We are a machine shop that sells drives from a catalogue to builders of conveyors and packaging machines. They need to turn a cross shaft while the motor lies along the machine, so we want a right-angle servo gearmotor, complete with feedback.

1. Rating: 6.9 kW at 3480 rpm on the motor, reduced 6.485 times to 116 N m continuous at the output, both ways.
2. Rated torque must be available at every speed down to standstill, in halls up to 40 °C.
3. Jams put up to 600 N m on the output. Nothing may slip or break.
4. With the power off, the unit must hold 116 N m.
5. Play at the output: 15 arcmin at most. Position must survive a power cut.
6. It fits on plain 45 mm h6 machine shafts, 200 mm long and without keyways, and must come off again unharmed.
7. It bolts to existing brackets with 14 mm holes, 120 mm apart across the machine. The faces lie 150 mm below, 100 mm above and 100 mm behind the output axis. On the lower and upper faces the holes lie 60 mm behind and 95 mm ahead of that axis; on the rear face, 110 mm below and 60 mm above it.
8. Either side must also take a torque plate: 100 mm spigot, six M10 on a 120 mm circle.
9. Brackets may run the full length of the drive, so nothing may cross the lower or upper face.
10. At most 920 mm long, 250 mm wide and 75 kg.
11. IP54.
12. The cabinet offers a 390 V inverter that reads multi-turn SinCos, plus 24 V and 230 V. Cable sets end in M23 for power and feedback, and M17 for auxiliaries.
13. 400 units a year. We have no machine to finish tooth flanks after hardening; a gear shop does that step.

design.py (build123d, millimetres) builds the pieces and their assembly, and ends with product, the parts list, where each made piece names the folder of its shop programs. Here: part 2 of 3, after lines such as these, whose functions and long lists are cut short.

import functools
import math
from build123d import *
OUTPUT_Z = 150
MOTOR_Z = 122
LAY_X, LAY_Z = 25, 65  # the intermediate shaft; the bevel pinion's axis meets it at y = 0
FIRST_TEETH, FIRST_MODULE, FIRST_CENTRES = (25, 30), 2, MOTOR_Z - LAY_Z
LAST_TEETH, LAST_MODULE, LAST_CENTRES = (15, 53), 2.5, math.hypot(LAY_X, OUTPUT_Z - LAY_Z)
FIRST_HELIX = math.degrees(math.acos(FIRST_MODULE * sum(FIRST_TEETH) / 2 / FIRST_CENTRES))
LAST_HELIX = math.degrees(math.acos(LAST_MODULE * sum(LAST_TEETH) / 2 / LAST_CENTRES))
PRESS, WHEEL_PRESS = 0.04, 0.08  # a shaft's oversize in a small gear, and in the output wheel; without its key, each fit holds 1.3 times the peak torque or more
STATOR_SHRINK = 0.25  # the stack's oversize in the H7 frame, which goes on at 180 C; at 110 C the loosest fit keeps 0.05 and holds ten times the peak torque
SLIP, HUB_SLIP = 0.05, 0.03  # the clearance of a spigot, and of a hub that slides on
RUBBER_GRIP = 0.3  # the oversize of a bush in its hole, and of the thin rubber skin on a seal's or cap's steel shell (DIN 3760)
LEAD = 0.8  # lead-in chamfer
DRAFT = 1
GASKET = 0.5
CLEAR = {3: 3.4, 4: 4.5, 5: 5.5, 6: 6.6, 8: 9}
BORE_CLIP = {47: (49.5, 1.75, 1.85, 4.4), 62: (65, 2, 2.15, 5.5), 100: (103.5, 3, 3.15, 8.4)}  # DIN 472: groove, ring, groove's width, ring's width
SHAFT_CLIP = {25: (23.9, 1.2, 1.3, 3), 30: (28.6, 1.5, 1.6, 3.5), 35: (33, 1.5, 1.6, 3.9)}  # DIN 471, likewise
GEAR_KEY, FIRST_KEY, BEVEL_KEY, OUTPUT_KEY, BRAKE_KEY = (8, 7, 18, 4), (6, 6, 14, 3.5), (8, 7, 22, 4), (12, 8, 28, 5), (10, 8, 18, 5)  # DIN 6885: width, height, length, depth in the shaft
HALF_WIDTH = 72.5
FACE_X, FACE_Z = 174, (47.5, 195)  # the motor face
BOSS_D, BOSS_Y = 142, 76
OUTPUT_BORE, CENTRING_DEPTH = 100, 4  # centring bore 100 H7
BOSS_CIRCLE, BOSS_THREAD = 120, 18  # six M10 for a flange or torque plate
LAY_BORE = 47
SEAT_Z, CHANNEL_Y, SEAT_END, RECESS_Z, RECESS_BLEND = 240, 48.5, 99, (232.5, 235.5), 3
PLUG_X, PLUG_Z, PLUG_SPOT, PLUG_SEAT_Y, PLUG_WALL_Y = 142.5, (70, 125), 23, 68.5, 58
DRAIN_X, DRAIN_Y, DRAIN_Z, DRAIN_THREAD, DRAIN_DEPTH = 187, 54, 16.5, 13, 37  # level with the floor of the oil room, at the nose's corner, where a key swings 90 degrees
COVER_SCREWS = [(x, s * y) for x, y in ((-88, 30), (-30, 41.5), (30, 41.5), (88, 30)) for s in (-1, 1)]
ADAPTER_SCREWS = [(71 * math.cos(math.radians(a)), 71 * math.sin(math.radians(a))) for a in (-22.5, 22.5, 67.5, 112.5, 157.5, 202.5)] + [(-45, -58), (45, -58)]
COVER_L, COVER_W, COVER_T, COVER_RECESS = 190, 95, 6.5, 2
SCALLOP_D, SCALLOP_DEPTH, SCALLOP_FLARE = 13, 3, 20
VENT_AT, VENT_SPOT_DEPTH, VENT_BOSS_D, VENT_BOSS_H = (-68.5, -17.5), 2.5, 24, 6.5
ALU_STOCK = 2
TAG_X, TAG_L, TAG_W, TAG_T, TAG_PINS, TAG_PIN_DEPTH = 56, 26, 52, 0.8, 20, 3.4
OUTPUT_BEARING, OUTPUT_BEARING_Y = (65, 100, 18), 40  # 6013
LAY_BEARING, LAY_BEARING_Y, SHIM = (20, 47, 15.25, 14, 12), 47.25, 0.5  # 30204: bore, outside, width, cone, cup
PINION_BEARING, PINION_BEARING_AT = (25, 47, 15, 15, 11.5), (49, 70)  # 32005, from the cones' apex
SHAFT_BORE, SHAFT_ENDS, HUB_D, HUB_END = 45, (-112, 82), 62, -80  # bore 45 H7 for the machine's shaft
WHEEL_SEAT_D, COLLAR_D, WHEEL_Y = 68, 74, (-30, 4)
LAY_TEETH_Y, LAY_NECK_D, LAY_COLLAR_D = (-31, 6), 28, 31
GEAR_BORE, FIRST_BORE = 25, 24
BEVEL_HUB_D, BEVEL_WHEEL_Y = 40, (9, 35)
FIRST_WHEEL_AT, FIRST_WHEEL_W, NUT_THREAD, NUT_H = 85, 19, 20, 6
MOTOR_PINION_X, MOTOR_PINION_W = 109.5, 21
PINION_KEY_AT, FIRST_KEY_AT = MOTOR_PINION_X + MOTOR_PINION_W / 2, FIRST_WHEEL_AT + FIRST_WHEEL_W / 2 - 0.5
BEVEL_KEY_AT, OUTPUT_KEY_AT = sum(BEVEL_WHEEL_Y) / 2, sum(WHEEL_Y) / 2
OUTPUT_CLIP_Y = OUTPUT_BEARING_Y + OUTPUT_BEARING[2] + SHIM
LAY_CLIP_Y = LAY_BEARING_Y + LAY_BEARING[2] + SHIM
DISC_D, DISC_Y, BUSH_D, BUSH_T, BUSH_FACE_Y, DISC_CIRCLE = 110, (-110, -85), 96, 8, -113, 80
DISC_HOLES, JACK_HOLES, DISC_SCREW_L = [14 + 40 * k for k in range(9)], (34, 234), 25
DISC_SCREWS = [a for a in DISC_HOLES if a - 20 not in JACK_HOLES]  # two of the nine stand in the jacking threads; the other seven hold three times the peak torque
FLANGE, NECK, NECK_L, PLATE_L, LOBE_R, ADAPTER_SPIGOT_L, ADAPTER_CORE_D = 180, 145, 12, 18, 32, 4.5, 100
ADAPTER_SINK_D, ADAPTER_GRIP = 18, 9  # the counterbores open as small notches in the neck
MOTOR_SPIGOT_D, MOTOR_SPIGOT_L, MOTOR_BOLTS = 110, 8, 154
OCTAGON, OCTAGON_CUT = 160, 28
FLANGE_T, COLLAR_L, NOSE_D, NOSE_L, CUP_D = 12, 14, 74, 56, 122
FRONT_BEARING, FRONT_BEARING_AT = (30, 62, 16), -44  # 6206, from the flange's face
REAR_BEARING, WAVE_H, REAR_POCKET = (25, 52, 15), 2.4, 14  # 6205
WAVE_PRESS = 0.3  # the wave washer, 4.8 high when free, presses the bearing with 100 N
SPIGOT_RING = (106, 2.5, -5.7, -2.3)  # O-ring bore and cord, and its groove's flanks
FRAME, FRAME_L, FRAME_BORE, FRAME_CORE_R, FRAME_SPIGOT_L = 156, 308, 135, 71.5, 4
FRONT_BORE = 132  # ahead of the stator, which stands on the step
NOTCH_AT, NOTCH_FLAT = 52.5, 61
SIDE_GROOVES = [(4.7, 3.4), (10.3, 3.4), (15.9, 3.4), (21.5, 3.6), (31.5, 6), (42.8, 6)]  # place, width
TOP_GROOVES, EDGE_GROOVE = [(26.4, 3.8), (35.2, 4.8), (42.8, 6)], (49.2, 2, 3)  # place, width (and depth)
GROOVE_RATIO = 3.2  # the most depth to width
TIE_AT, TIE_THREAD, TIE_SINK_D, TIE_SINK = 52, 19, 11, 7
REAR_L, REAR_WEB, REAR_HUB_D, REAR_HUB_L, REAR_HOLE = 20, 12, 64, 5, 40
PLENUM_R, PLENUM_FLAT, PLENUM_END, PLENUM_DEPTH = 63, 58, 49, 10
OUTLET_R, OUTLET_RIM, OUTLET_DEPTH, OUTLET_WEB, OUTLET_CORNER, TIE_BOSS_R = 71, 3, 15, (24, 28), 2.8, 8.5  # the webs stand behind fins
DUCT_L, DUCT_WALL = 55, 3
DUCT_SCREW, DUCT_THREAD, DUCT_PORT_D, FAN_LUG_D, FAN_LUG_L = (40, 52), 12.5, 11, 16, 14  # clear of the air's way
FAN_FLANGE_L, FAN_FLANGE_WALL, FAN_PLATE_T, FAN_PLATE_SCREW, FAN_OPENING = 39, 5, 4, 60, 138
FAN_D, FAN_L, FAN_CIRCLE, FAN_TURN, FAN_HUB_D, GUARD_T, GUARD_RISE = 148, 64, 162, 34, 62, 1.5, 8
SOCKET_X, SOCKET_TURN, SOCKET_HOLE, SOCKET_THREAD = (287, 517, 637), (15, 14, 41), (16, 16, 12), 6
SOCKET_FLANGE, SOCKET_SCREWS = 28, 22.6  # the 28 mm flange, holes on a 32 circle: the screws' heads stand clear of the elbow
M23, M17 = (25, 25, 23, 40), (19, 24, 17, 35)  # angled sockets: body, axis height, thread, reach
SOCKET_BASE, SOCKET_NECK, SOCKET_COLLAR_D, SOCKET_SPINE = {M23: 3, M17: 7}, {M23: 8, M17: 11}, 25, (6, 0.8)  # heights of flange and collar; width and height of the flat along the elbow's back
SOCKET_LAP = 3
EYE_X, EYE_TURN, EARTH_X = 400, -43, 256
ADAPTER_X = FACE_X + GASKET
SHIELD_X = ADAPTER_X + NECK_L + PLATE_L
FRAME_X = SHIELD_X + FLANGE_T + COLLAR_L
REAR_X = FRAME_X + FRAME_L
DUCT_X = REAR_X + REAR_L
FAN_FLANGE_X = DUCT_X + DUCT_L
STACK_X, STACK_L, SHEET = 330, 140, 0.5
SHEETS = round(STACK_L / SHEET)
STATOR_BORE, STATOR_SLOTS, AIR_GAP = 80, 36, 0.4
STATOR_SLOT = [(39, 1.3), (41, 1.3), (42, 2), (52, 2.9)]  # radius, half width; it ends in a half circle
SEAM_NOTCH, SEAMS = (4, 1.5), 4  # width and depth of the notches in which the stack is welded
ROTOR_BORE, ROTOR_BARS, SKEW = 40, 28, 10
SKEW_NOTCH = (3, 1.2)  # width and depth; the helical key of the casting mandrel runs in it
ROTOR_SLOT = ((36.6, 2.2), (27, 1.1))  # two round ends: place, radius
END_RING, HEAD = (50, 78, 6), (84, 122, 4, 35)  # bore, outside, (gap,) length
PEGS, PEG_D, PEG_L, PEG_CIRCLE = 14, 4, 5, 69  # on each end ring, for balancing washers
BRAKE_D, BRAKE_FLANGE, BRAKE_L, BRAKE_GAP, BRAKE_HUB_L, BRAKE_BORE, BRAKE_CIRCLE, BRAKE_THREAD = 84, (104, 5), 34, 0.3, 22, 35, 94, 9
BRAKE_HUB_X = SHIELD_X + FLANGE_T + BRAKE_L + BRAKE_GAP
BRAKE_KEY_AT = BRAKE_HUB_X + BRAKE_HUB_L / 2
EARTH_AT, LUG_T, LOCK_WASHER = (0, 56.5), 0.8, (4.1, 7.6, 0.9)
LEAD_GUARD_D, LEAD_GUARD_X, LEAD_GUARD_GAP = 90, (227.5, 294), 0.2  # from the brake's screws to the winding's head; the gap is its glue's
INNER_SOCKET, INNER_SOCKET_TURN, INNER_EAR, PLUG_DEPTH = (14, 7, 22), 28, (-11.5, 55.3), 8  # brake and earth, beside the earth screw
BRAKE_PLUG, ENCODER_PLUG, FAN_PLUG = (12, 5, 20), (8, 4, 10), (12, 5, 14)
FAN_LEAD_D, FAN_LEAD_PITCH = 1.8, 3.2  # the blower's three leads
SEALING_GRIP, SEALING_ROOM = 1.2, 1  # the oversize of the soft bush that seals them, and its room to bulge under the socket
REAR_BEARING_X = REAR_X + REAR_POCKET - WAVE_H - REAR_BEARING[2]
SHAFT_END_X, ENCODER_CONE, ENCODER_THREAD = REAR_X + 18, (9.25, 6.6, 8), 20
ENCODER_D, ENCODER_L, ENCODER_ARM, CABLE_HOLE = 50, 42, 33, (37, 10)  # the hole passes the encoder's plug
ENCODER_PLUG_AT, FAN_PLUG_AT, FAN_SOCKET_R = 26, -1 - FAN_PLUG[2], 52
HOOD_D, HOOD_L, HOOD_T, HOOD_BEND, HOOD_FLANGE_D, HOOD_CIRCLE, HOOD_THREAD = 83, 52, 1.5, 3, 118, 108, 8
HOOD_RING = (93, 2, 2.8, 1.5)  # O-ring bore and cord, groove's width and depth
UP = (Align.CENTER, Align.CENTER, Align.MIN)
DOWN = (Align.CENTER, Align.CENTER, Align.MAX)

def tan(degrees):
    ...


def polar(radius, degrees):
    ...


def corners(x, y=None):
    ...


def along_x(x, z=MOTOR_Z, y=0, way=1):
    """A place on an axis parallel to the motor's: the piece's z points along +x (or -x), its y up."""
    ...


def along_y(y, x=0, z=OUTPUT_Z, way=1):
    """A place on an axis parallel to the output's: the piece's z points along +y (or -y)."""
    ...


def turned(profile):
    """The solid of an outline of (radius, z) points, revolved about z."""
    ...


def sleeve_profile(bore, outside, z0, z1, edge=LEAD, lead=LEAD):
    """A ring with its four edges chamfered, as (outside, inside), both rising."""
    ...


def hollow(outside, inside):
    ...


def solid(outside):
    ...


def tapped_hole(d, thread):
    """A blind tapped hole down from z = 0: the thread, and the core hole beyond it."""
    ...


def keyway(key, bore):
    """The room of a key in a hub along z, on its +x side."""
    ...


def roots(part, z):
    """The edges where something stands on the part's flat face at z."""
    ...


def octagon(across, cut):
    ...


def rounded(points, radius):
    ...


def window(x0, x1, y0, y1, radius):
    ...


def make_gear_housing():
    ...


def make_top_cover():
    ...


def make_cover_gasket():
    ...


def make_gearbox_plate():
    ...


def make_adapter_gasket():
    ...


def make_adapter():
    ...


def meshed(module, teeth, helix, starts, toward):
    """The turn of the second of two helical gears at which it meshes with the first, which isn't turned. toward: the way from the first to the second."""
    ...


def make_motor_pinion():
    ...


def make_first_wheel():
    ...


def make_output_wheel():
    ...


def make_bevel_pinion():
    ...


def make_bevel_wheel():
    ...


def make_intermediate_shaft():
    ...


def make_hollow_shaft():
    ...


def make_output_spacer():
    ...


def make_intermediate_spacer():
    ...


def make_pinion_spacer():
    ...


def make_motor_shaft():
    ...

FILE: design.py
# ---------------------------------------------------------------- motor

def front_shield_casting():
    stock, rear = ALU_STOCK, FLANGE_T + COLLAR_L
    with BuildPart() as shield:
        with BuildSketch(Plane.XY.offset(-stock)):
            RectangleRounded(FLANGE, FLANGE, 3)
        extrude(amount=FLANGE_T + stock, taper=DRAFT)
        extrude(Plane.XY.offset(FLANGE_T) * octagon(OCTAGON, OCTAGON_CUT), amount=COLLAR_L + stock, taper=DRAFT)
        fillet(roots(shield, FLANGE_T), 2)
        add(solid([(NOSE_D / 2 + stock, -NOSE_L - stock), (NOSE_D / 2 + stock + 1, -MOTOR_SPIGOT_L - stock - 3), (NOSE_D / 2 + stock + 4, -MOTOR_SPIGOT_L - stock), (MOTOR_SPIGOT_D / 2 + stock, -MOTOR_SPIGOT_L - stock),
                   (MOTOR_SPIGOT_D / 2 + stock + 0.5, -stock), (FRONT_BORE / 2 + stock + 0.5, rear + stock), (FRONT_BORE / 2 + stock, rear + FRAME_SPIGOT_L + stock)]))
        add(solid([(27.5, -NOSE_L - stock), (26, -stock), (26.5, FLANGE_T + stock), (CUP_D / 2 - stock - 0.7, FLANGE_T + stock), (CUP_D / 2 - stock, rear + FRAME_SPIGOT_L + stock)]), mode=Mode.SUBTRACT)
    return shield.part


def front_shield_profile():
    """What the lathe leaves of the front shield, as (outside, inside)."""
    nose, spigot, frame, bore, rear, far = NOSE_D / 2, (MOTOR_SPIGOT_D - SLIP) / 2, (FRONT_BORE - SLIP) / 2, FRONT_BEARING[1] / 2, FLANGE_T + COLLAR_L, FLANGE * 0.72
    (groove, ring, width, _), (ring_d, _, g0, g1), end = BORE_CLIP[FRONT_BEARING[1]], SPIGOT_RING, rear + FRAME_SPIGOT_L
    outside = [(nose - LEAD, -NOSE_L), (nose, LEAD - NOSE_L), (nose, -MOTOR_SPIGOT_L - 3), (nose + 3, -MOTOR_SPIGOT_L), (spigot - LEAD, -MOTOR_SPIGOT_L), (spigot, LEAD - MOTOR_SPIGOT_L),
               (spigot, g0), (ring_d / 2, g0), (ring_d / 2, g1), (spigot, g1), (spigot, 0), (far, 0), (far, rear), (frame, rear), (frame, end - LEAD), (frame - LEAD, end)]
    clip, shoulder = FRONT_BEARING_AT - ring, FRONT_BEARING_AT + FRONT_BEARING[2]
    inside = [(bore + LEAD, -NOSE_L), (bore, LEAD - NOSE_L), (bore, clip), (groove / 2, clip), (groove / 2, clip + width), (bore, clip + width), (bore, shoulder), (24, shoulder), (24, FLANGE_T), (CUP_D / 2, FLANGE_T), (CUP_D / 2, end)]
    return outside, inside


def brake_screws():
    return [polar(BRAKE_CIRCLE / 2, 45 + 90 * k) for k in range(4)]


def inner_screws():
    """The earth screw, and the screw in the ear of the inner socket."""
    return [EARTH_AT, tuple(Vector(INNER_EAR).rotate(Axis.Z, INNER_SOCKET_TURN))[:2]]


def make_front_shield():
    with BuildPart() as shield:
        add(front_shield_casting())
        add(hollow(*front_shield_profile()), mode=Mode.INTERSECT)
        with Locations(*corners(MOTOR_BOLTS / 2)):
            Hole(CLEAR[8] / 2)
        with Locations(Rot(180, 0, 0)):
            with Locations(*corners(TIE_AT)):
                CounterBoreHole(CLEAR[6] / 2, TIE_SINK_D / 2, TIE_SINK)
        with Locations((0, 0, FLANGE_T)):
            with Locations(*brake_screws()):
                add(tapped_hole(5, BRAKE_THREAD), mode=Mode.SUBTRACT)
            with Locations(*inner_screws()):
                add(tapped_hole(4, HOOD_THREAD + 0.5), mode=Mode.SUBTRACT)
    return shield.part


def lead_guard_profile():
    """A sleeve on the brake's magnet, which keeps the leads off the armature and the shaft"""
    (x0, x1), seat, r = LEAD_GUARD_X, (BRAKE_D + LEAD_GUARD_GAP) / 2, LEAD_GUARD_D / 2
    step = BRAKE_HUB_X - 3
    return sleeve_profile(0, 2 * r, x0, x1, 0.4)[0], [(seat + 0.5, x0), (seat, x0 + 0.5), (seat, step), (seat + 1, step + 1), (seat + 1, x1)]


def make_lead_guard():
    return hollow(*lead_guard_profile())


def notched_square(inset=0.0):
    """The outline that frame and duct share: a square with a notch along each corner."""
    side, at, flat = FRAME / 2 - inset, NOTCH_AT - inset, NOTCH_FLAT - inset * (math.sqrt(2) - 1)
    quarter = [(side, at), (flat, at), (at, flat), (at, side)]
    return [(x * c - y * s, x * s + y * c) for c, s in ((1, 0), (0, 1), (-1, 0), (0, -1)) for x, y in quarter]


def grooves(places):
    """Grooves into the +x face, either side of its middle, each with a round root: (place, width, depth)."""
    with BuildSketch() as sketch:
        for at, width, depth in places:
            with Locations((FRAME / 2, -at), (FRAME / 2, at)):
                SlotOverall(2 * depth, width)
    return sketch.sketch


def fin_grooves(places):
    return grooves([(at, width, min(FRAME / 2 - math.sqrt(FRAME_CORE_R ** 2 - (at - width / 4) ** 2), GROOVE_RATIO * width)) for at, width in places] + [EDGE_GROOVE])


def frame_section(bore):
    with BuildSketch() as section:
        add(rounded(notched_square(), 0.8))
        for turn in (0, 180, 270):
            add(fin_grooves(SIDE_GROOVES), rotation=turn, mode=Mode.SUBTRACT)
        add(fin_grooves(TOP_GROOVES), rotation=90, mode=Mode.SUBTRACT)
        Circle(bore / 2, mode=Mode.SUBTRACT)
    return section.sketch


def frame_bore():
    front, rear, step = FRONT_BORE / 2, FRAME_BORE / 2, STACK_X - FRAME_X
    return [(front + LEAD, 0), (front, LEAD), (front, step), (rear, step), (rear, FRAME_L - LEAD), (rear + LEAD, FRAME_L)]


def make_finned_frame():
    with BuildPart() as frame:
        extrude(frame_section(FRONT_BORE - 2), amount=FRAME_L)
        add(solid(frame_bore()), mode=Mode.SUBTRACT)
        with Locations(Rot(180, 0, 0), Pos(0, 0, FRAME_L)):
            with Locations(*corners(TIE_AT)):
                add(tapped_hole(6, TIE_THREAD), mode=Mode.SUBTRACT)
        top = [Location((0, FRAME / 2, x - FRAME_X), (-90, 0, 0)) for x in (*SOCKET_X[:2], EARTH_X, EYE_X)]
        with Locations(*top[:2]):
            Hole(SOCKET_HOLE[0] / 2, 15)
            with Locations(*corners(SOCKET_SCREWS / 2)):
                add(tapped_hole(3, SOCKET_THREAD), mode=Mode.SUBTRACT)
        with Locations(top[2]):  # for an outer earth lead
            add(tapped_hole(5, SOCKET_THREAD), mode=Mode.SUBTRACT)
        with Locations(top[3]):  # M8 for the lifting eye
            Hole(4, 15)
    return frame.part


def rear_shield_casting():
    stock = ALU_STOCK
    with BuildPart() as shield:
        extrude(Plane.XY.offset(REAR_L + stock) * octagon(OCTAGON + 0.4, OCTAGON_CUT), amount=-REAR_L - 2 * stock, taper=DRAFT)
        floor, spigot, hub = REAR_L - REAR_WEB, -FRAME_SPIGOT_L - stock, -REAR_HUB_L - stock
        add(solid([(FRAME_BORE / 2 + stock, spigot), (FRAME_BORE / 2 + stock + 0.5, 0)]))
        add(solid([(CUP_D / 2 + 1, spigot), (CUP_D / 2, floor - 3), (CUP_D / 2 - 3, floor)]), mode=Mode.SUBTRACT)
        add(solid([(REAR_HUB_D / 2 - 1, hub), (REAR_HUB_D / 2 - 0.3, floor)]))
        add(solid([(REAR_BEARING[1] / 2 - stock, hub), (REAR_BEARING[1] / 2 - stock - 0.7, REAR_POCKET - stock), (REAR_HOLE / 2 - stock + 0.5, REAR_POCKET - stock), (REAR_HOLE / 2 - stock, REAR_L + stock)]), mode=Mode.SUBTRACT)
    return shield.part


def rear_shield_profile():
    """What the lathe leaves of the rear shield, as (outside, inside)."""
    frame, bore, far = (FRAME_BORE - SLIP) / 2, REAR_BEARING[1] / 2, OCTAGON * 0.62
    outside = [(CUP_D / 2 - 10, -REAR_HUB_L), (CUP_D / 2 - 10, -FRAME_SPIGOT_L), (frame - LEAD, -FRAME_SPIGOT_L), (frame, LEAD - FRAME_SPIGOT_L), (frame, 0), (far, 0), (far, REAR_L)]
    return outside, [(bore + LEAD, -REAR_HUB_L), (bore, LEAD - REAR_HUB_L), (bore, REAR_POCKET), (REAR_HOLE / 2, REAR_POCKET), (REAR_HOLE / 2, REAR_L)]


def air_plenum():
    """The recess on +x in the shield's rear face, inside the duct's wall"""
    with BuildSketch() as plenum:
        with Locations((PLENUM_FLAT, 0)):
            Rectangle(FRAME / 2 - DUCT_WALL - PLENUM_FLAT, 2 * PLENUM_END, align=(Align.MIN, Align.CENTER))
        Circle(PLENUM_R, mode=Mode.SUBTRACT)
        fillet(plenum.vertices(), 5.5)
    return plenum.sketch


def side_outlet():
    """The slot on +x in the shield's front face, behind the frame's fine grooves"""
    with BuildSketch() as outlet:
        Rectangle(OCTAGON / 2 - OUTLET_RIM, 2 * OUTLET_WEB[0], align=(Align.MIN, Align.CENTER))
        Circle(OUTLET_R, mode=Mode.SUBTRACT)
        fillet(outlet.vertices(), OUTLET_CORNER)
    return outlet.sketch


def corner_outlet():
    """The channel round one frame screw, behind four wide grooves and the notch between them"""
    with BuildSketch() as outlet:
        add(octagon(OCTAGON - 2 * OUTLET_RIM, OCTAGON_CUT - OUTLET_RIM * (2 - math.sqrt(2))))
        with Locations((OUTLET_WEB[1], OUTLET_WEB[1])):
            Rectangle(OCTAGON, OCTAGON, align=Align.MIN, mode=Mode.INTERSECT)
        Circle(OUTLET_R, mode=Mode.SUBTRACT)
        with Locations((TIE_AT, TIE_AT)):
            Circle(TIE_BOSS_R, mode=Mode.SUBTRACT)
        fillet(outlet.vertices(), OUTLET_CORNER)
    return outlet.sketch


def hood_screws():
    return [polar(HOOD_CIRCLE / 2, 90 * k) for k in range(4)]


def make_rear_shield():
    ring_d, _, width, depth = HOOD_RING
    with BuildPart() as shield:
        add(rear_shield_casting())
        add(hollow(*rear_shield_profile()), mode=Mode.INTERSECT)
        with BuildSketch(Plane.XY.offset(REAR_L)):
            with PolarLocations(0, 4):
                add(air_plenum())
        extrude(amount=-PLENUM_DEPTH, mode=Mode.SUBTRACT)
        with BuildSketch():
            with PolarLocations(0, 4):
                add(corner_outlet())
            with PolarLocations(0, 3, 180, 270):  # none behind the frame's flat top
                add(side_outlet())
        extrude(amount=OUTLET_DEPTH, mode=Mode.SUBTRACT)
        with BuildSketch(Plane.XY.offset(REAR_L)):
            Circle(ring_d / 2 + width - 0.4)
            Circle(ring_d / 2 - 0.4, mode=Mode.SUBTRACT)
        extrude(amount=-depth, mode=Mode.SUBTRACT)
        with Locations((0, 0, REAR_L)):
            with Locations(*corners(TIE_AT)):
                CounterBoreHole(CLEAR[6] / 2, TIE_SINK_D / 2, TIE_SINK)
            with Locations(*corners(*DUCT_SCREW)):
                add(tapped_hole(5, DUCT_THREAD), mode=Mode.SUBTRACT)
            with Locations((0, CABLE_HOLE[0])):
                Hole(CABLE_HOLE[1] / 2)
            with Locations(*hood_screws()):
                add(tapped_hole(4, HOOD_THREAD), mode=Mode.SUBTRACT)
            with Locations((-ENCODER_ARM, 0), (ENCODER_ARM, 0)):
                add(tapped_hole(3, HOOD_THREAD + 0.5), mode=Mode.SUBTRACT)
    return shield.part


def make_encoder_cover():
    r, t, bend = HOOD_D / 2, HOOD_T, HOOD_BEND
    with BuildPart() as cover:
        with BuildSketch(Plane.XZ) as wall:
            Polygon((0, HOOD_L - t), (r, HOOD_L - t), (r, 0), (HOOD_FLANGE_D / 2, 0), (HOOD_FLANGE_D / 2, t), (r + t, t), (r + t, HOOD_L), (0, HOOD_L), align=None)
            for point, radius in (((r, HOOD_L - t), bend), ((r + t, HOOD_L), bend + t), ((r, 0), bend + t), ((r + t, t), bend)):
                fillet(wall.vertices().sort_by_distance(point)[0], radius)
        revolve(axis=Axis.Z)
        with Locations(*hood_screws()):
            Hole(CLEAR[4] / 2)
    return cover.part


def duct_section():
    with BuildSketch() as section:
        add(rounded(notched_square(), 0.8))
        add(rounded(notched_square(DUCT_WALL), 0.8), mode=Mode.SUBTRACT)
        x, y = DUCT_SCREW
        for a, b in corners(1):  # screw ports, and stiffer edges under the grooves
            wall = Vector(a * (NOTCH_AT - 1), b * (NOTCH_FLAT - 2.5))
            SlotCenterPoint((Vector(a * x, b * y) + wall) / 2, wall, DUCT_WALL + 1)
            deep, wide = (FRAME / 2 - 6, FRAME / 2 - 1), (NOTCH_AT - 7, NOTCH_AT - 1)
            for across, up in ((deep, wide), (wide, deep)):
                add(window(*sorted(a * v for v in across), *sorted(b * v for v in up), 1))
        with Locations(*corners(x, y)):
            Circle(DUCT_PORT_D / 2)
            Circle(CLEAR[5] / 2 + 0.25, mode=Mode.SUBTRACT)
        for turn in range(0, 360, 90):
            add(grooves([EDGE_GROOVE]), rotation=turn, mode=Mode.SUBTRACT)
    return section.sketch


def make_air_duct():
    with BuildPart() as duct:
        extrude(duct_section(), amount=DUCT_L)
    return duct.part

def fan_flange_casting():
    stock, wall, half = ALU_STOCK, FAN_FLANGE_WALL, OCTAGON / 2
    with BuildPart() as flange:
        with BuildSketch(Plane.XY.offset(-stock)):
            add(octagon(OCTAGON + 0.8, OCTAGON_CUT))
            top = half - OCTAGON_CUT
            Polygon((-top - 2, half - 1.6), (top + 2, half - 1.6), (top - 1.8, half + 2.2), (1.8 - top, half + 2.2), align=None)  # stock under the socket
        extrude(amount=FAN_FLANGE_L + 2 * stock, taper=DRAFT)
        flat = 2 * FAN_PLATE_SCREW - 9 - (half - wall - 1)  # the corners are thick for the plate's screws
        with BuildSketch(Plane.XY.offset(-stock)) as room:
            add(octagon(OCTAGON - 2 * wall - 2, half - wall - 1 - flat))
            fillet(room.vertices(), 5)
        extrude(amount=FAN_FLANGE_L + 2 * stock, taper=-DRAFT, mode=Mode.SUBTRACT)
        with BuildSketch(Plane.XY.offset(-stock)):  # a lug for each duct screw
            for x, y in corners(*DUCT_SCREW):
                SlotCenterPoint((x + math.copysign(6, x), y + math.copysign(6, y)), (x, y), FAN_LUG_D + 1)
        extrude(amount=FAN_LUG_L + stock + 1.5, taper=2)
    return flange.part


def fan_screws():
    return [polar(FAN_CIRCLE / 2, FAN_TURN + 90 * k) for k in range(4)]


def make_fan_flange():
    with BuildPart() as flange:
        add(fan_flange_casting())
        with Locations((0, OCTAGON / 2, 0)):
            Box(200, 200, FAN_FLANGE_L, align=(Align.CENTER, Align.MAX, Align.MIN), mode=Mode.INTERSECT)
        with Locations(*corners(FAN_PLATE_SCREW)):
            Hole(CLEAR[4] / 2)
        with Locations((0, 0, FAN_FLANGE_L)):
            with Locations(*corners(*DUCT_SCREW)):
                CounterBoreHole(CLEAR[5] / 2, DUCT_PORT_D / 2, FAN_FLANGE_L - FAN_LUG_L)
            with Locations(*fan_screws()):  # room for the tips of the fan's screws
                Hole(3, 4)
        with Locations(Location((0, OCTAGON / 2, SOCKET_X[2] - FAN_FLANGE_X), (-90, 0, 0))):
            Hole(SOCKET_HOLE[2] / 2, 10)
            with Locations(*corners(SOCKET_SCREWS / 2)):
                Hole(1.5, 10)
    return flange.part


def make_fan_plate():
    with BuildPart() as plate:
        with BuildSketch():
            add(octagon(OCTAGON - 0.6, OCTAGON_CUT - 0.2))
            Circle(FAN_OPENING / 2, mode=Mode.SUBTRACT)
            with Locations(*corners(FAN_PLATE_SCREW)):
                Circle(CLEAR[4] / 2, mode=Mode.SUBTRACT)
            with Locations(*fan_screws()):
                Circle(2, mode=Mode.SUBTRACT)
        extrude(amount=FAN_PLATE_T)
    return plate.part


# ---------------------------------------------------------------- active parts

def stator_slot(points=STATOR_SLOT):
    with BuildSketch() as slot:
        with BuildLine():
            Polyline(*points[::-1], *[(r, -w) for r, w in points])
            r, w = points[-1]
            ThreePointArc((r, -w), (r + w, 0), (r, w))
        make_face()
    return slot.sketch


def make_stator_lamination():
    width, depth = SEAM_NOTCH
    with BuildPart() as sheet:
        with BuildSketch():
            Circle((FRAME_BORE + STATOR_SHRINK) / 2)
            with PolarLocations(FRAME_BORE / 2, SEAMS):
                Rectangle(2 * depth, width, mode=Mode.SUBTRACT)
            Circle(STATOR_BORE / 2, mode=Mode.SUBTRACT)
            with PolarLocations(0, STATOR_SLOTS):
                add(stator_slot(), mode=Mode.SUBTRACT)
        extrude(amount=SHEET)
    return sheet.part


def make_stator_winding():
    """Three phases in star, in one layer: 16 turns of two 1.0 wires in each lined slot, 96 in series a phase. Both heads are laced and impregnated."""
    bore, outside, gap, length = HEAD
    with BuildPart() as winding:
        with BuildSketch(Plane.XY.offset(-gap - 5)):
            with PolarLocations(0, STATOR_SLOTS):
                add(stator_slot([(r + 0.04 * way, w - 0.04) for (r, w), way in zip(STATOR_SLOT[2:], (1, 0))]))
        extrude(amount=STACK_L + 2 * gap + 10)
        with BuildSketch(Plane.XZ):
            with Locations(*[((bore + outside) / 4, z) for z in (-(gap + length) / 2, STACK_L + (gap + length) / 2)]):
                RectangleRounded((outside - bore) / 2 + 1, length - gap, 4)
        revolve(axis=Axis.Z)
    return winding.part


def rotor_slot():
    (outer, big), (inner, small) = ROTOR_SLOT
    with BuildSketch() as slot:
        with BuildLine():
            ThreePointArc((outer, -big), (outer + big, 0), (outer, big))
            Line((outer, big), (inner, small))
            ThreePointArc((inner, small), (inner - small, 0), (inner, -small))
            Line((inner, -small), (outer, -big))
        make_face()
    return slot.sketch


def make_rotor_lamination():
    with BuildPart() as sheet:
        with BuildSketch():
            Circle(STATOR_BORE / 2 - AIR_GAP)
            Circle(ROTOR_BORE / 2, mode=Mode.SUBTRACT)
            with Locations((ROTOR_BORE / 2, 0)):
                Rectangle(2 * SKEW_NOTCH[1], SKEW_NOTCH[0], mode=Mode.SUBTRACT)
            with PolarLocations(0, ROTOR_BARS):
                add(rotor_slot(), mode=Mode.SUBTRACT)
        extrude(amount=SHEET)
    return sheet.part


def rotor_bars():
    bar = Solid.extrude_linear_with_rotation(rotor_slot().face(), (0, 0, 0), (0, 0, STACK_L), SKEW) if SKEW else Solid.extrude(rotor_slot().face(), (0, 0, STACK_L))
    return [bar.rotate(Axis.Z, 360 * k / ROTOR_BARS) for k in range(ROTOR_BARS)]


def end_rings():
    """Each with its balancing pegs."""
    inner, outer, length = END_RING[0] / 2, END_RING[1] / 2, END_RING[2]
    rings = []
    for z, way in ((0, -1), (STACK_L, 1)):
        with BuildPart() as end:
            add(turned([(inner, z), (outer, z), (outer - 0.5, z + way * length), (inner + 0.8, z + way * length)]))
            with BuildSketch(Plane.XY.offset(z + way * length)):
                with PolarLocations(PEG_CIRCLE / 2, PEGS):
                    Circle(PEG_D / 2)
            extrude(amount=way * PEG_L, taper=3)
        rings.append(end.part)
    return rings


def make_rotor_cage():
    with BuildPart() as cage:
        add(end_rings() + rotor_bars())
    return cage.part


# ---------------------------------------------------------------- bought units

def ring(bore, outside, height):
    with BuildPart() as part:
        Cylinder(outside / 2, height, align=UP)
        Hole(bore / 2)
    return part.part


def make_ball_bearing_outer(bore, outside, width):
    """The shields of the motor's greased bearings are left out"""
    pitch, ball = (bore + outside) / 4, 0.29 * (outside - bore) / 2
    with BuildPart() as part:
        add(hollow(*sleeve_profile(2 * pitch + 1.3 * ball, outside, 0, width, 0.6, 0.2)))
        with Locations((0, 0, width / 2)):
            Torus(pitch, ball + 0.03, mode=Mode.SUBTRACT)
    return part.part


def make_ball_bearing_inner(bore, outside, width):
    """The inner ring with its balls and cage."""
    pitch, ball = (bore + outside) / 4, 0.29 * (outside - bore) / 2
    with BuildPart() as part:
        add(hollow(*sleeve_profile(bore, 2 * pitch - 1.3 * ball, 0, width, 0.2, 0.6)))
        with Locations((0, 0, width / 2 - 0.6)):
            add(ring(2 * pitch - 0.7 * ball, 2 * pitch + 0.7 * ball, 1.2))
        with Locations((0, 0, width / 2)):
            with PolarLocations(pitch, int(2.1 * pitch / ball), 10):
                Sphere(ball, rotation=(0, 0, 180))
    return part.part


def raceway(bearing, z):
    """A taper bearing's outer raceway at z from the cup's back."""
    return bearing[1] / 2 - 1.6 - (bearing[4] - z) * tan(15)


def make_taper_cup(bearing):
    _, outside, _, _, cup = bearing
    return hollow([(outside / 2 - 0.6, 0), (outside / 2, 0.6), (outside / 2, cup - 0.3), (outside / 2 - 0.3, cup)], [(raceway(bearing, z), z) for z in (0, cup)])


def make_taper_cone(bearing):
    """The inner ring with its rollers; its back lies at the bearing's width."""
    bore, _, width, cone, _ = bearing
    roller, low, high = 2.4, 2.8, width - 3.2
    with BuildPart() as part:
        inner = [raceway(bearing, z) - 2 * roller for z in (low, high)]
        add(hollow([(inner[0] + 0.6, width - cone), (inner[0] + 0.6, low), (inner[0] + 0.2, low), (inner[1] + 0.2, high), (inner[1] + 1.6, high), (inner[1] + 1.6, width)], sleeve_profile(bore, 0, width - cone, width, lead=0.6)[1]))
        middle = (low + high) / 2
        with PolarLocations(raceway(bearing, middle) - (roller + 0.03) / math.cos(math.radians(15)), 17):
            with Locations(Location((0, 0, middle), (0, 15, 0))):
                Cylinder(roller, high - low - 0.6)
    return part.part


def make_bore_circlip(bore):
    groove, thick, _, width = BORE_CLIP[bore]
    with BuildPart() as clip:
        with BuildSketch():
            Circle(groove / 2)
            with Locations((0, -0.2 * width)):
                Circle(groove / 2 - 0.8 * width, mode=Mode.SUBTRACT)
            eye = groove / 2 - 0.7 * width
            with Locations(*[polar(eye, -90 + s * 14) for s in (-1, 1)]):
                Circle(0.6 * width)
                Circle(1.25, mode=Mode.SUBTRACT)
            Rectangle(groove / 9, groove, align=(Align.CENTER, Align.MAX), mode=Mode.SUBTRACT)
        extrude(amount=thick)
    return clip.part


def make_shaft_circlip(shaft):
    groove, thick, _, width = SHAFT_CLIP[shaft]
    with BuildPart() as clip:
        with BuildSketch():
            with Locations((0, 0.2 * width)):
                Circle(groove / 2 + 0.8 * width)
            with Locations(*[polar(groove / 2 + 0.75 * width, -90 + s * 16) for s in (-1, 1)]):
                Circle(0.7 * width)
                Circle(1, mode=Mode.SUBTRACT)
            Circle(groove / 2, mode=Mode.SUBTRACT)
            Rectangle(groove / 6, groove, align=(Align.CENTER, Align.MAX), mode=Mode.SUBTRACT)
        extrude(amount=thick)
    return clip.part


def make_shaft_seal(shaft, outside, width):
    """Its air side lies on z = 0, and its lips are as the shaft has spread them. Steel shell and garter spring are left out"""
    r, s = shaft / 2, (outside + RUBBER_GRIP) / 2
    return turned([(r, 0.3), (r + 2, 0), (s - 0.4, 0), (s, 0.4), (s, width - 0.8), (s - 0.6, width), (s - 2, width), (s - 2, 2), (r + 4, 2), (r + 3.5, width - 1), (r + 1, width - 1), (r, width - 2), (r, width - 2.6), (r + 1.5, 2)])


def make_bore_cap():
    r = (LAY_BORE + RUBBER_GRIP) / 2
    return turned([(0, 0), (r - 0.4, 0), (r, 0.4), (r, 6.2), (r - 0.6, 7), (r - 2, 7), (r - 2, 2), (0, 2)])


def make_key(key):
    width, height, length, _ = key
    with BuildPart() as part:
        with BuildSketch():
            SlotOverall(length, width)
        extrude(amount=height)
        chamfer(part.faces().filter_by(Plane.XY).edges(), 0.3)
    return part.part


def key_place(key, shaft_d, middle):
    return Location(Plane((shaft_d / 2 - key[3], 0, middle), x_dir=(0, 0, 1), z_dir=(1, 0, 0)))


def make_locknut():
    with BuildPart() as nut:
        add(hollow(*sleeve_profile(NUT_THREAD, 32, 0, NUT_H, 1, 0.5)))
        with PolarLocations(16, 4):
            Box(4, 4, 2 * NUT_H + 2, mode=Mode.SUBTRACT)
    return nut.part


def make_wave_washer():
    def wave(radius):
        rise = (WAVE_H + WAVE_PRESS - 0.6) / 2
        return Edge.make_spline([(*polar(radius, a), rise + rise * math.cos(math.radians(3 * a))) for a in range(0, 360, 10)], periodic=True)

    with BuildPart() as washer:
        extrude(Face.make_surface_from_curves(wave(21.75), wave(25.8)), amount=0.6, dir=(0, 0, 1))
    return washer.part


def make_o_ring(bore, cord):
    with BuildPart() as part:
        Torus((bore + cord) / 2, cord / 2)
    return part.part


def shank(d, length):
    tip = min(0.12 * d, 0.6)
    return [(d / 2 - tip, -length), (d / 2, tip - length), (d / 2, 0)]


def make_cap_screw(d, length, height=None):
    head, key = {3: (5.5, 2.5), 4: (7, 3), 5: (8.5, 4), 6: (10, 5), 8: (13, 6)}[d]
    top = height or d
    with BuildPart() as screw:
        add(solid([*shank(d, length), (head / 2, 0), (head / 2, top - d / 10), (head / 2 - d / 10, top)]))
        with BuildSketch(Plane.XY.offset(top)):
            RegularPolygon((key - bool(height)) / 2, 6, major_radius=False)
        extrude(amount=-0.55 * top, mode=Mode.SUBTRACT)
    return screw.part


def make_pan_screw(length):
    head, top = 5.6, 2.4
    with BuildPart() as screw:
        add(solid([*shank(3, length), (head / 2, 0), (head / 2, 0.45 * top), (0.42 * head, 0.78 * top), (0.3 * head, top)]))
        with BuildSketch(Plane.XY.offset(top)):
            Rectangle(0.5 * head, 0.12 * head)
            Rectangle(0.12 * head, 0.5 * head)
        extrude(amount=-0.6 * top, mode=Mode.SUBTRACT)
    return screw.part


def hexagon(across, height):
    with BuildPart() as part:
        with BuildSketch():
            RegularPolygon(across / 2, 6, major_radius=False)
        extrude(amount=height)
        add(solid([(across / 2, 0), (0.6 * across, 0.06 * across), (0.6 * across, height - 0.06 * across), (across / 2, height)]), mode=Mode.INTERSECT)
    return part.part


def make_hex_screw():
    with BuildPart() as screw:
        add(hexagon(13, 5.3))
        add(solid(shank(8, DISC_SCREW_L)))
    return screw.part


def make_nylon_nut():
    with BuildPart() as nut:
        add(hexagon(7, 3.2))
        add(solid([(3.3, 3.2), (3.3, 4.4), (2.8, 5)]))
        Hole(2)
    return nut.part


def make_lock_washer():
    with BuildPart() as washer:
        add(ring(*LOCK_WASHER))
        Box(LOCK_WASHER[1], 0.4, 3, align=(Align.MAX, Align.CENTER, Align.CENTER), mode=Mode.SUBTRACT)
    return washer.part


def make_cable_bush(bore, hole, length):
    return ring(bore, hole + RUBBER_GRIP, length)


def make_sealing_bush(hole, length):
    """It closes round each of the blower's leads, and keeps the cooling air's dust and water out of the socket"""
    with BuildPart() as bush:
        with BuildSketch():
            Circle((hole + SEALING_GRIP) / 2)
            with GridLocations(FAN_LEAD_PITCH, 0, 3, 1):
                Circle(FAN_LEAD_D / 2, mode=Mode.SUBTRACT)
        extrude(amount=length)
        chamfer(bush.faces().sort_by(Axis.Z)[-1].outer_wire().edges(), 0.8)
    return bush.part


def plug_outline(plug):
    """One corner is cut off, so that it goes in one way only."""
    with BuildSketch() as outline:
        Rectangle(*plug[:2])
        chamfer(outline.vertices().sort_by_distance((*plug[:2], 0))[0], 1.5)
    return outline.sketch


def make_plug(plug):
    with BuildPart() as part:
        extrude(plug_outline(plug), amount=plug[2])
    return part.part


def make_inner_socket():
    """On the front shield, with an ear for its screw; its own leads run to the brake and the earth screw."""
    with BuildPart() as socket:
        with Locations((0, EARTH_AT[1])):
            Box(*INNER_SOCKET, align=UP)
        with BuildSketch():
            SlotCenterPoint((INNER_EAR[0] + 3, INNER_EAR[1] + 0.3), INNER_EAR, INNER_SOCKET[1])
            with Locations(INNER_EAR):
                Circle(CLEAR[4] / 2, mode=Mode.SUBTRACT)
        extrude(amount=2)
        with Locations((0, EARTH_AT[1], INNER_SOCKET[2] - PLUG_DEPTH)):
            add(make_plug(BRAKE_PLUG), mode=Mode.SUBTRACT)
    return socket.part


def make_screw_plug(vent=False):
    with BuildPart() as plug:
        add(solid([(7, -12), (8, -11), (8, 0), (10.5, 0), (10.5, 2.5), (10, 3)]))
        with BuildSketch(Plane.XY.offset(3)):
            RegularPolygon(4, 6, major_radius=False)
        extrude(amount=-7.5, mode=Mode.SUBTRACT)
        if vent:
            Hole(1)
    return plug.part


def make_thread_protector():
    return turned([(0, -9), (4.4, -9), (5, -8.4), (5, 0), (6.8, 0), (6.8, 0.8), (3, 0.8), (3, -7.5), (0, -7.5)])


def make_drive_pin():
    return solid([(0.8, -3.8), (1, -3.4), (1, 0), (1.85, 0), (1.6, 0.8), (0.7, 1.3)])


def make_eye_bolt():
    with BuildPart() as bolt:
        add(solid([*shank(8, 13), (10, 0), (10, 2.7), (2.3, 6)]))
        with Locations(Location((0, 0, 18), (90, 0, 0))):
            Torus(14, 4)
    return bolt.part


def disc_cone():
    """The taper between bush and ring."""
    return [(HUB_D / 2 + 3.5, BUSH_FACE_Y + BUSH_T), (HUB_D / 2 + 1.5, DISC_Y[1])]


def make_disc_ring():
    floor = BUSH_FACE_Y + BUSH_T + 1
    with BuildPart() as part:
        add(hollow(sleeve_profile(0, DISC_D, *DISC_Y, 1)[0], [(BUSH_D / 2 + 0.3, DISC_Y[0]), (BUSH_D / 2 + 0.3, floor), (disc_cone()[0][0] - 0.1, floor), disc_cone()[1]]))
        with Locations(*[polar(DISC_CIRCLE / 2, -a) for a in DISC_HOLES]):
            Hole(4)
    return part.part


def make_disc_bush():
    """As the screws have drawn it shut on the shaft."""
    bore = (HUB_D - HUB_SLIP - PRESS) / 2
    with BuildPart() as part:
        add(hollow([(BUSH_D / 2 - 0.6, BUSH_FACE_Y), (BUSH_D / 2, BUSH_FACE_Y + 0.6), (BUSH_D / 2, BUSH_FACE_Y + BUSH_T), *disc_cone()], [(bore + 0.6, BUSH_FACE_Y), (bore, BUSH_FACE_Y + 0.6), (bore, DISC_Y[1])]))
        with Locations(*[polar(DISC_CIRCLE / 2, -a) for a in DISC_HOLES]):
            Hole(CLEAR[8] / 2)
        with Locations(*[polar(DISC_CIRCLE / 2, -a) for a in JACK_HOLES]):
            Hole(4)
    return part.part


def make_brake_magnet():
    flange_d, flange_t = BRAKE_FLANGE
    with BuildPart() as body:
        add(hollow([(flange_d / 2, 0), (flange_d / 2, flange_t), (BRAKE_D / 2, flange_t), (BRAKE_D / 2, BRAKE_L)], [(25, 0), (25, BRAKE_L)]))
        with Locations((0, 0, BRAKE_L - 2)):  # the potted coil between the poles
            add(ring(60, 74, 2), mode=Mode.SUBTRACT)
        with Locations(*brake_screws()):
            Hole(CLEAR[5] / 2)
    return body.part


def make_brake_armature():
    with BuildPart() as hub:
        add(hollow([(BRAKE_D / 2, 0), (BRAKE_D / 2, 6), (34, 6), (34, 11), (26, 11), (26, BRAKE_HUB_L)], sleeve_profile(BRAKE_BORE, 0, 0, BRAKE_HUB_L, lead=0.5)[1]))
        add(keyway(BRAKE_KEY, BRAKE_BORE), mode=Mode.SUBTRACT)
        with PolarLocations(30, 3):  # rivets of the armature's spring
            Cylinder(2.5, 12.5, align=UP)
    return hub.part


def make_encoder_body():
    """With its spring torque arm and its cable socket."""
    with BuildPart() as body:
        with Locations((0, 0, 4)):
            Cylinder(ENCODER_D / 2, ENCODER_L - 4, align=UP)
        Box(2 * ENCODER_ARM + 8, 12, 0.8, align=UP)
        Cylinder(20, 4, align=UP)
        with Locations((0, ENCODER_D / 2 + 6.5, ENCODER_L)):
            Box(14, 17, 12, align=DOWN)
        with Locations((0, CABLE_HOLE[0], ENCODER_PLUG_AT)):
            add(make_plug(ENCODER_PLUG), mode=Mode.SUBTRACT)
        Hole(6.05)
        with Locations((-ENCODER_ARM, 0), (ENCODER_ARM, 0)):
            Hole(CLEAR[3] / 2)
    return body.part


def make_encoder_shaft():
    wide, narrow, deep = ENCODER_CONE
    end = SHAFT_END_X - DUCT_X
    return hollow([(narrow / 2 + 0.5 / 6, end - deep + 0.5), (wide / 2, end), (wide / 2, 0), (6, 0), (6, 36)], [(2.15, end - deep + 0.5), (2.15, 36)])


def make_sensor():
    with BuildPart() as sensor:
        Box(5, 3, 14, align=(Align.CENTER, Align.MIN, Align.CENTER))
        fillet(sensor.edges().filter_by(Axis.Z).group_by(Axis.Y)[-1], 1.2)
    return sensor.part


def make_earth_lug():
    with BuildPart() as lug:
        add(ring(4.3, 8, LUG_T))
        with Locations((3, 0, 0)):
            Box(5, 4, LUG_T, align=(Align.MIN, Align.CENTER, Align.MIN))
        with Locations((8, 0, 0)):
            Cylinder(2.2, 9, align=UP)
    return lug.part


def make_fan_housing():
    """The fan's ring with four ribs, struts, stator hub and socket."""
    with BuildPart() as fan:
        with BuildSketch() as section:
            Circle(FAN_D / 2)
            with PolarLocations(FAN_CIRCLE / 2 - 4, 4, FAN_TURN):
                SlotOverall(17, 9)
            fillet(section.vertices().filter_by(lambda v: abs(math.hypot(v.X, v.Y) - FAN_D / 2) < 0.01 and abs(v.Y) > 1), 1.5)
            Circle(FAN_D / 2 - 3.5, mode=Mode.SUBTRACT)
            with Locations(*fan_screws()):
                Circle(2.2, mode=Mode.SUBTRACT)
        extrude(amount=FAN_L)
        with BuildSketch():
            Circle(FAN_HUB_D / 2)
            Rectangle(FAN_D - 4, 5)
            Rectangle(8, FAN_D - 4)
        extrude(amount=6)
        with Locations((0, 0, 6)):
            Cylinder(FAN_HUB_D / 2 - 4, 36, align=UP)
        with Locations((0, FAN_SOCKET_R, 0)):
            Box(16, 10, PLUG_DEPTH + 1, align=DOWN)
        with Locations((0, FAN_SOCKET_R, FAN_PLUG_AT)):
            add(make_plug(FAN_PLUG), mode=Mode.SUBTRACT)
    return fan.part


def make_fan_impeller():
    with BuildPart() as impeller:
        add(turned([(0, 42), (FAN_HUB_D / 2 - 3.95, 42), (FAN_HUB_D / 2 - 3.95, 8), (FAN_HUB_D / 2, 8), (FAN_HUB_D / 2, 53), (FAN_HUB_D / 2 - 4, 57), (0, 57)]))
        with BuildSketch() as section:
            with Locations((FAN_HUB_D / 2 - 2, 0)):
                Rectangle(FAN_D / 2 - 3 - FAN_HUB_D / 2, 2.4, align=(Align.MIN, Align.CENTER))
        blade = Solid.extrude_linear_with_rotation(section.sketch.face(), (0, 0, 0), (0, 0, 36), 50)
        with Locations((0, 0, 14)):  # clear of the struts
            add([blade.rotate(Axis.Z, 72 * k) for k in range(5)])
    return impeller.part


def make_fan_guard():
    rim, middle = FAN_D / 2, 33

    def rise(r):
        return GUARD_RISE * (1 - ((r - middle) / (rim - 3 - middle)) ** 2)

    with BuildPart() as guard:
        with BuildSketch():
            Circle(rim)
            with PolarLocations(FAN_CIRCLE / 2 - 4, 4, FAN_TURN):
                SlotOverall(17, 9)
            Circle(rim - 3.5, mode=Mode.SUBTRACT)
            with Locations(*fan_screws()):
                Circle(2.2, mode=Mode.SUBTRACT)
        extrude(amount=GUARD_T)
        with Locations((0, 0, GUARD_RISE)):
            Cylinder(middle, GUARD_T, align=UP)
        radii = [middle + 4.8 * k for k in range(1, 8)]
        with BuildSketch(Plane.XZ):
            with Locations(*[(r, rise(r) + GUARD_T / 2) for r in radii]):
                Rectangle(1.6, GUARD_T + 0.6)
        revolve(axis=Axis.Z)
        line = [(middle - 1, GUARD_RISE), *[(r, rise(r)) for r in radii], (rim - 2.5, 0)]
        for k in range(8):
            with BuildSketch(Plane.XZ.rotated((0, 0, FAN_TURN + 45 * k))):
                Polygon(*[(r, z + 0.1) for r, z in line], *[(r, z + GUARD_T - 0.1) for r, z in line[::-1]], align=None)
            extrude(amount=1, both=True)
    return guard.part


def mouth(size, turn):
    """The place of an angled socket's mouth: its z points out of it."""
    return Rot(0, 0, turn) * Location(Plane((0, size[3], size[1]), x_dir=(-1, 0, 0), z_dir=(0, 1, 0)))


def make_socket_elbow(size):
    """The mitred elbow with a flat along its back; it swivels on its flange."""
    (body, height, thread, reach), neck, (flat, rise) = size, SOCKET_NECK[size], SOCKET_SPINE
    with BuildPart() as elbow:
        for radius, mode in ((body / 2, Mode.ADD), (body / 2 - 3.5, Mode.SUBTRACT)):
            with BuildSketch(Plane.XY.offset(neck)):
                Circle(radius)
                if mode == Mode.ADD:
                    Polygon(polar(radius - 0.1, 230), (-flat / 2, -radius - rise), (flat / 2, -radius - rise), polar(radius - 0.1, 310), align=None)
            with BuildLine():
                Polyline((0, 0, neck), (0, 0, height), (0, reach - 15, height))
            sweep(transition=Transition.RIGHT, mode=mode)
        with Locations((0, 0, neck)):
            Cylinder(body / 2 - 1.6, SOCKET_LAP, align=UP, mode=Mode.SUBTRACT)
        with Locations(mouth(size, 0) * Pos(0, 0, -15)):
            Cylinder(thread / 2 - 0.8, SOCKET_LAP, align=DOWN, mode=Mode.SUBTRACT)
    return elbow.part


def make_socket_flange(size):
    with BuildPart() as flange:
        with BuildSketch():
            RectangleRounded(SOCKET_FLANGE, SOCKET_FLANGE, 3)
        extrude(amount=SOCKET_BASE[size])
        Cylinder(SOCKET_COLLAR_D / 2, SOCKET_NECK[size], align=UP)
        chamfer(flange.edges().group_by(Axis.Z)[-1], 0.6)
        Cylinder(size[0] / 2 - 1.6, SOCKET_NECK[size] + SOCKET_LAP, align=UP)
        Hole(size[0] / 2 - 3.5)
        with Locations(*corners(SOCKET_SCREWS / 2)):
            Hole(CLEAR[3] / 2)
    return flange.part


def make_socket_barrel(size):
    body, _, thread, _ = size
    r, bore = thread / 2, body / 2 - 3.5
    return hollow([(r - 0.8, -15 - SOCKET_LAP), (r - 0.8, -12), (r, -11.5), (r, -3.5), (r - 0.9, -3), (r - 0.9, 0)], [(bore, -15 - SOCKET_LAP), (bore, 0)])


def make_socket_insert(size, pins, pin_d):
    bore = size[0] / 2 - 3.5
    with BuildPart() as insert:
        with Locations((0, 0, -15)):
            Cylinder(bore, 9, align=UP)
            with Locations((0, bore - 1, 0)):  # the coding key
                Box(1.6, 1.2, 14, align=UP)
            for radius, count in pins:
                with PolarLocations(radius, count):
                    Cylinder(pin_d / 2, 14, align=UP)
    return insert.part


# ---------------------------------------------------------------- assembly

if __name__ == "__main__":
    SIDES = (-1, 1)
    output_turn = meshed(LAST_MODULE, LAST_TEETH, LAST_HELIX, (LAY_TEETH_Y[0], WHEEL_Y[0]), math.degrees(math.atan2(LAY_Z - OUTPUT_Z, -LAY_X)))
    rotor_turn = meshed(FIRST_MODULE, FIRST_TEETH[::-1], -FIRST_HELIX, (LAY_X + FIRST_WHEEL_AT, MOTOR_PINION_X), 90)
    output = along_y(0) * Rot(0, 0, output_turn)
    lay = along_y(0, LAY_X, LAY_Z)
    pinion = along_x(LAY_X, LAY_Z)
    rotor = along_x(0) * Rot(0, 0, rotor_turn)
    shield, rear_face, cover = along_x(SHIELD_X), along_x(DUCT_X), Pos(0, 0, SEAT_Z + GASKET)
    frame_top = MOTOR_Z + FRAME / 2
    sockets = [Pos(x, 0, z) for x, z in zip(SOCKET_X, (frame_top, frame_top, MOTOR_Z + OCTAGON / 2))]
    mouths = [place * mouth(size, turn) for place, size, turn in zip(sockets, (M23, M23, M17), SOCKET_TURN)]
    flip = Rot(180, 0, 0)

    def at(z):
        return Pos(0, 0, z)

    def both(y, x=0, z=OUTPUT_Z, way=1):
        """The same place on both sides of the housing; way 1 points outward."""
        return [along_y(side * y, x, z, side * way) for side in SIDES]

    plug_seats = [along_y(side * PLUG_SEAT_Y, PLUG_X, z, side) for side in SIDES for z in PLUG_Z] + [along_x(DRAIN_X, DRAIN_Z, DRAIN_Y), cover * Pos(*VENT_AT, COVER_T - VENT_SPOT_DEPTH)]
    protected = [(side, a) for side in SIDES for a in range(0, 360, 60) if side < 0 or a > 60]
    lay_bearings = both(LAY_BEARING_Y + LAY_BEARING[2], LAY_X, LAY_Z, -1)
    pinion_bearings = [pinion * at(PINION_BEARING_AT[0] + PINION_BEARING[2]) * flip, pinion * at(PINION_BEARING_AT[1])]
    stator_sheet, rotor_sheet = make_stator_lamination(), make_rotor_lamination()
    output_outer, output_inner = make_ball_bearing_outer(*OUTPUT_BEARING), make_ball_bearing_inner(*OUTPUT_BEARING)
    lay_cup, lay_cone, pinion_cup, pinion_cone = (make(size) for size in (LAY_BEARING, PINION_BEARING) for make in (make_taper_cup, make_taper_cone))
    clip_47, clip_100, hex_screw = make_bore_circlip(LAY_BORE), make_bore_circlip(OUTPUT_BORE), make_hex_screw()
    tie_screw, small_screw, short_screw = make_cap_screw(6, 30), make_pan_screw(8), make_cap_screw(4, 8)
    inner_socket = shield * at(FLANGE_T) * Rot(0, 0, INNER_SOCKET_TURN)
    brake_plug = inner_socket * Pos(0, EARTH_AT[1], INNER_SOCKET[2] - PLUG_DEPTH)

    assembly = Compound(children=[
        Location() * make_gear_housing(),  # Gear housing-1
        at(SEAT_Z) * make_cover_gasket(),  # Cover gasket-1
        cover * make_top_cover(),  # Top cover-1
        *[cover * Pos(x, y, COVER_T - SCALLOP_DEPTH) * make_cap_screw(6, 12, 4) for x, y in COVER_SCREWS],  # Cover screw
        cover * Pos(TAG_X, 0, COVER_T) * make_gearbox_plate(),  # Gearbox rating plate-1
        *[cover * Pos(TAG_X, side * TAG_PINS, COVER_T + TAG_T) * make_drive_pin() for side in SIDES],  # Drive pin
        *[seat * ring(16, 20, 1.5) for seat in plug_seats],  # Sealing ring
        *[seat * at(1.5) * make_screw_plug() for seat in plug_seats[:-1]],  # Oil plug
        plug_seats[-1] * at(1.5) * make_screw_plug(vent=True),  # Breather plug-1
        *[along_y(side * BOSS_Y, way=side) * Pos(*polar(BOSS_CIRCLE / 2, -side * a)) * make_thread_protector() for side, a in protected],  # Thread protector
        along_x(FACE_X) * make_adapter_gasket(),  # Adapter gasket-1
        along_x(ADAPTER_X) * make_adapter(),  # Adapter-1
        *[along_x(ADAPTER_X + ADAPTER_GRIP) * Pos(x, y) * make_cap_screw(8, 20) for x, y in ADAPTER_SCREWS],  # Adapter screw

        output * make_hollow_shaft(),  # Hollow shaft-1
        output * make_output_wheel(),  # Output wheel-1

        output * key_place(OUTPUT_KEY, WHEEL_SEAT_D, OUTPUT_KEY_AT) * make_key(OUTPUT_KEY),  # Output key-1
        output * at(-OUTPUT_BEARING_Y) * make_output_spacer(),  # Output spacer-1
        *[place * output_outer for place in both(OUTPUT_BEARING_Y)],  # Output bearing outer ring
        *[place * output_inner for place in both(OUTPUT_BEARING_Y)],  # Output bearing inner ring
        *[place * ring(80, OUTPUT_BORE - 0.3, SHIM) for place in both(OUTPUT_CLIP_Y - SHIM)],  # Output shim
        *[place * clip_100 for place in both(OUTPUT_CLIP_Y)],  # Output circlip
        *[place * make_shaft_seal(*OUTPUT_BEARING[:2], 10) for place in both(BOSS_Y - CENTRING_DEPTH, way=-1)],  # Output seal
        along_y(0) * make_disc_ring(),  # Shrink disc ring-1
        along_y(0) * make_disc_bush(),  # Shrink disc bush-1
        *[along_y(BUSH_FACE_Y, way=-1) * Pos(*polar(DISC_CIRCLE / 2, a)) * hex_screw for a in DISC_SCREWS],  # Disc screw
        *[along_y(BUSH_FACE_Y + BUSH_T + 1 - DISC_SCREW_L, way=-1) * Pos(*polar(DISC_CIRCLE / 2, a)) * hex_screw for a in JACK_HOLES],  # Disc screw

        lay * make_intermediate_shaft(),  # Intermediate pinion shaft-1
        lay * make_bevel_wheel(),  # Bevel wheel-1
        lay * key_place(BEVEL_KEY, GEAR_BORE, BEVEL_KEY_AT) * make_key(BEVEL_KEY),  # Bevel wheel key-1
        lay * at(BEVEL_WHEEL_Y[1]) * make_intermediate_spacer(),  # Intermediate spacer-1
        *[place * lay_cup for place in lay_bearings],  # Intermediate bearing outer ring
        *[place * lay_cone for place in lay_bearings],  # Intermediate bearing inner ring
        *[place * ring(37, LAY_BORE - 0.3, SHIM) for place in both(LAY_CLIP_Y - SHIM, LAY_X, LAY_Z)],  # Intermediate shim
        *[place * clip_47 for place in both(LAY_CLIP_Y, LAY_X, LAY_Z)],  # Bore circlip
        *[place * make_bore_cap() for place in both(HALF_WIDTH, LAY_X, LAY_Z, -1)],  # Bore cap

        pinion * make_bevel_pinion(),  # Bevel pinion shaft-1
        pinion * at(PINION_BEARING_AT[0] - SHIM) * ring(PINION_BEARING[0] + 0.1, 35, SHIM),  # Pinion shim-1
        *[place * pinion_cup for place in pinion_bearings],  # Pinion bearing outer ring
        *[place * pinion_cone for place in pinion_bearings],  # Pinion bearing inner ring
        *[place * flip * clip_47 for place in pinion_bearings],  # Bore circlip
        pinion * at(PINION_BEARING_AT[0] + PINION_BEARING[2]) * make_pinion_spacer(),  # Pinion spacer-1
        pinion * key_place(FIRST_KEY, FIRST_BORE, FIRST_KEY_AT) * make_key(FIRST_KEY),  # First wheel key-1
        pinion * at(FIRST_WHEEL_AT) * make_first_wheel(),  # First wheel-1
        pinion * at(FIRST_WHEEL_AT + FIRST_WHEEL_W) * make_locknut(),  # Locknut-1

        rotor * make_motor_shaft(),  # Motor shaft-1
        rotor * at(MOTOR_PINION_X) * make_motor_pinion(),  # Motor pinion-1
        rotor * key_place(GEAR_KEY, GEAR_BORE, PINION_KEY_AT) * make_key(GEAR_KEY),  # Motor key-1
        rotor * key_place(BRAKE_KEY, BRAKE_BORE, BRAKE_KEY_AT) * make_key(BRAKE_KEY),  # Brake key-1
        rotor * at(MOTOR_PINION_X) * flip * make_shaft_circlip(GEAR_BORE),  # Pinion circlip-1
        rotor * at(SHIELD_X + FRONT_BEARING_AT) * flip * make_shaft_circlip(FRONT_BEARING[0]),  # Bearing circlip-1
        rotor * at(BRAKE_HUB_X - SHIM) * flip * make_shaft_circlip(BRAKE_BORE),  # Brake circlip-1
        *[rotor * at(x) * ring(BRAKE_BORE + 0.1, 45, SHIM) for x in (BRAKE_HUB_X + BRAKE_HUB_L, BRAKE_HUB_X - SHIM)],  # Brake shim
        rotor * at(BRAKE_HUB_X) * make_brake_armature(),  # Brake armature-1
        *[rotor * at(STACK_X + k * SHEET) * Rot(0, 0, SKEW * (k + 0.5) / SHEETS) * rotor_sheet for k in range(SHEETS)],  # Rotor lamination
        rotor * at(STACK_X) * make_rotor_cage(),  # Rotor cage-1
        shield * make_front_shield(),  # Front shield-1
        shield * at(sum(SPIGOT_RING[2:]) / 2) * make_o_ring(*SPIGOT_RING[:2]),  # Spigot O-ring-1
        shield * at(FRONT_BEARING_AT) * make_ball_bearing_outer(*FRONT_BEARING),  # Front bearing outer ring-1
        shield * at(FRONT_BEARING_AT) * make_ball_bearing_inner(*FRONT_BEARING),  # Front bearing inner ring-1
        shield * at(FRONT_BEARING_AT) * flip * make_bore_circlip(FRONT_BEARING[1]),  # Shield circlip-1
        shield * at(-NOSE_L + 7.5) * flip * make_shaft_seal(*FRONT_BEARING[:2], 7),  # Input seal-1
        shield * at(FLANGE_T) * make_brake_magnet(),  # Brake magnet-1
        *[shield * Pos(x, y, FLANGE_T + BRAKE_FLANGE[1]) * make_cap_screw(5, 12) for x, y in brake_screws()],  # Brake screw
        shield * Pos(*EARTH_AT, FLANGE_T) * Rot(0, 0, -5) * make_earth_lug(),  # Earth terminal-1
        shield * Pos(*EARTH_AT, FLANGE_T + LUG_T) * make_lock_washer(),  # Earth lock washer-1
        shield * Pos(*EARTH_AT, FLANGE_T + LUG_T + LOCK_WASHER[2]) * short_screw,  # Earth screw-1
        inner_socket * make_inner_socket(),  # Brake socket-1
        inner_socket * Pos(*INNER_EAR, 2) * short_screw,  # Brake socket screw-1
        brake_plug * make_plug(BRAKE_PLUG),  # Brake plug-1
        along_x(0) * make_lead_guard(),  # Lead guard-1
        *[shield * Pos(x, y, FLANGE_T) * make_cap_screw(8, 25) for x, y in corners(MOTOR_BOLTS / 2)],  # Flange screw
        *[shield * Pos(x, y, TIE_SINK) * flip * make_cap_screw(6, 35) for x, y in corners(TIE_AT)],  # Front shield screw
        along_x(FRAME_X) * make_finned_frame(),  # Finned frame-1
        *[along_x(STACK_X + k * SHEET) * stator_sheet for k in range(SHEETS)],  # Stator lamination
        along_x(STACK_X) * make_stator_winding(),  # Stator winding-1
        along_x(STACK_X + STACK_L + 20) * Pos(0, HEAD[1] / 2 + 0.5) * make_sensor(),  # Winding sensor-1
        along_x(REAR_X) * make_rear_shield(),  # Rear shield-1
        along_x(REAR_BEARING_X) * make_ball_bearing_outer(*REAR_BEARING),  # Rear bearing outer ring-1
        along_x(REAR_BEARING_X) * make_ball_bearing_inner(*REAR_BEARING),  # Rear bearing inner ring-1
        along_x(REAR_BEARING_X + REAR_BEARING[2] - WAVE_PRESS) * make_wave_washer(),  # Wave washer-1
        *[rear_face * Pos(x, y, -TIE_SINK) * tie_screw for x, y in corners(TIE_AT)],  # Rear shield screw
        rear_face * Pos(0, CABLE_HOLE[0], -REAR_WEB) * make_cable_bush(4, CABLE_HOLE[1], REAR_WEB),  # Encoder cable bush-1
        rear_face * Pos(0, CABLE_HOLE[0], ENCODER_PLUG_AT) * make_plug(ENCODER_PLUG),  # Encoder plug-1
        rear_face * make_encoder_body(),  # Encoder body-1
        rear_face * make_encoder_shaft(),  # Encoder shaft-1
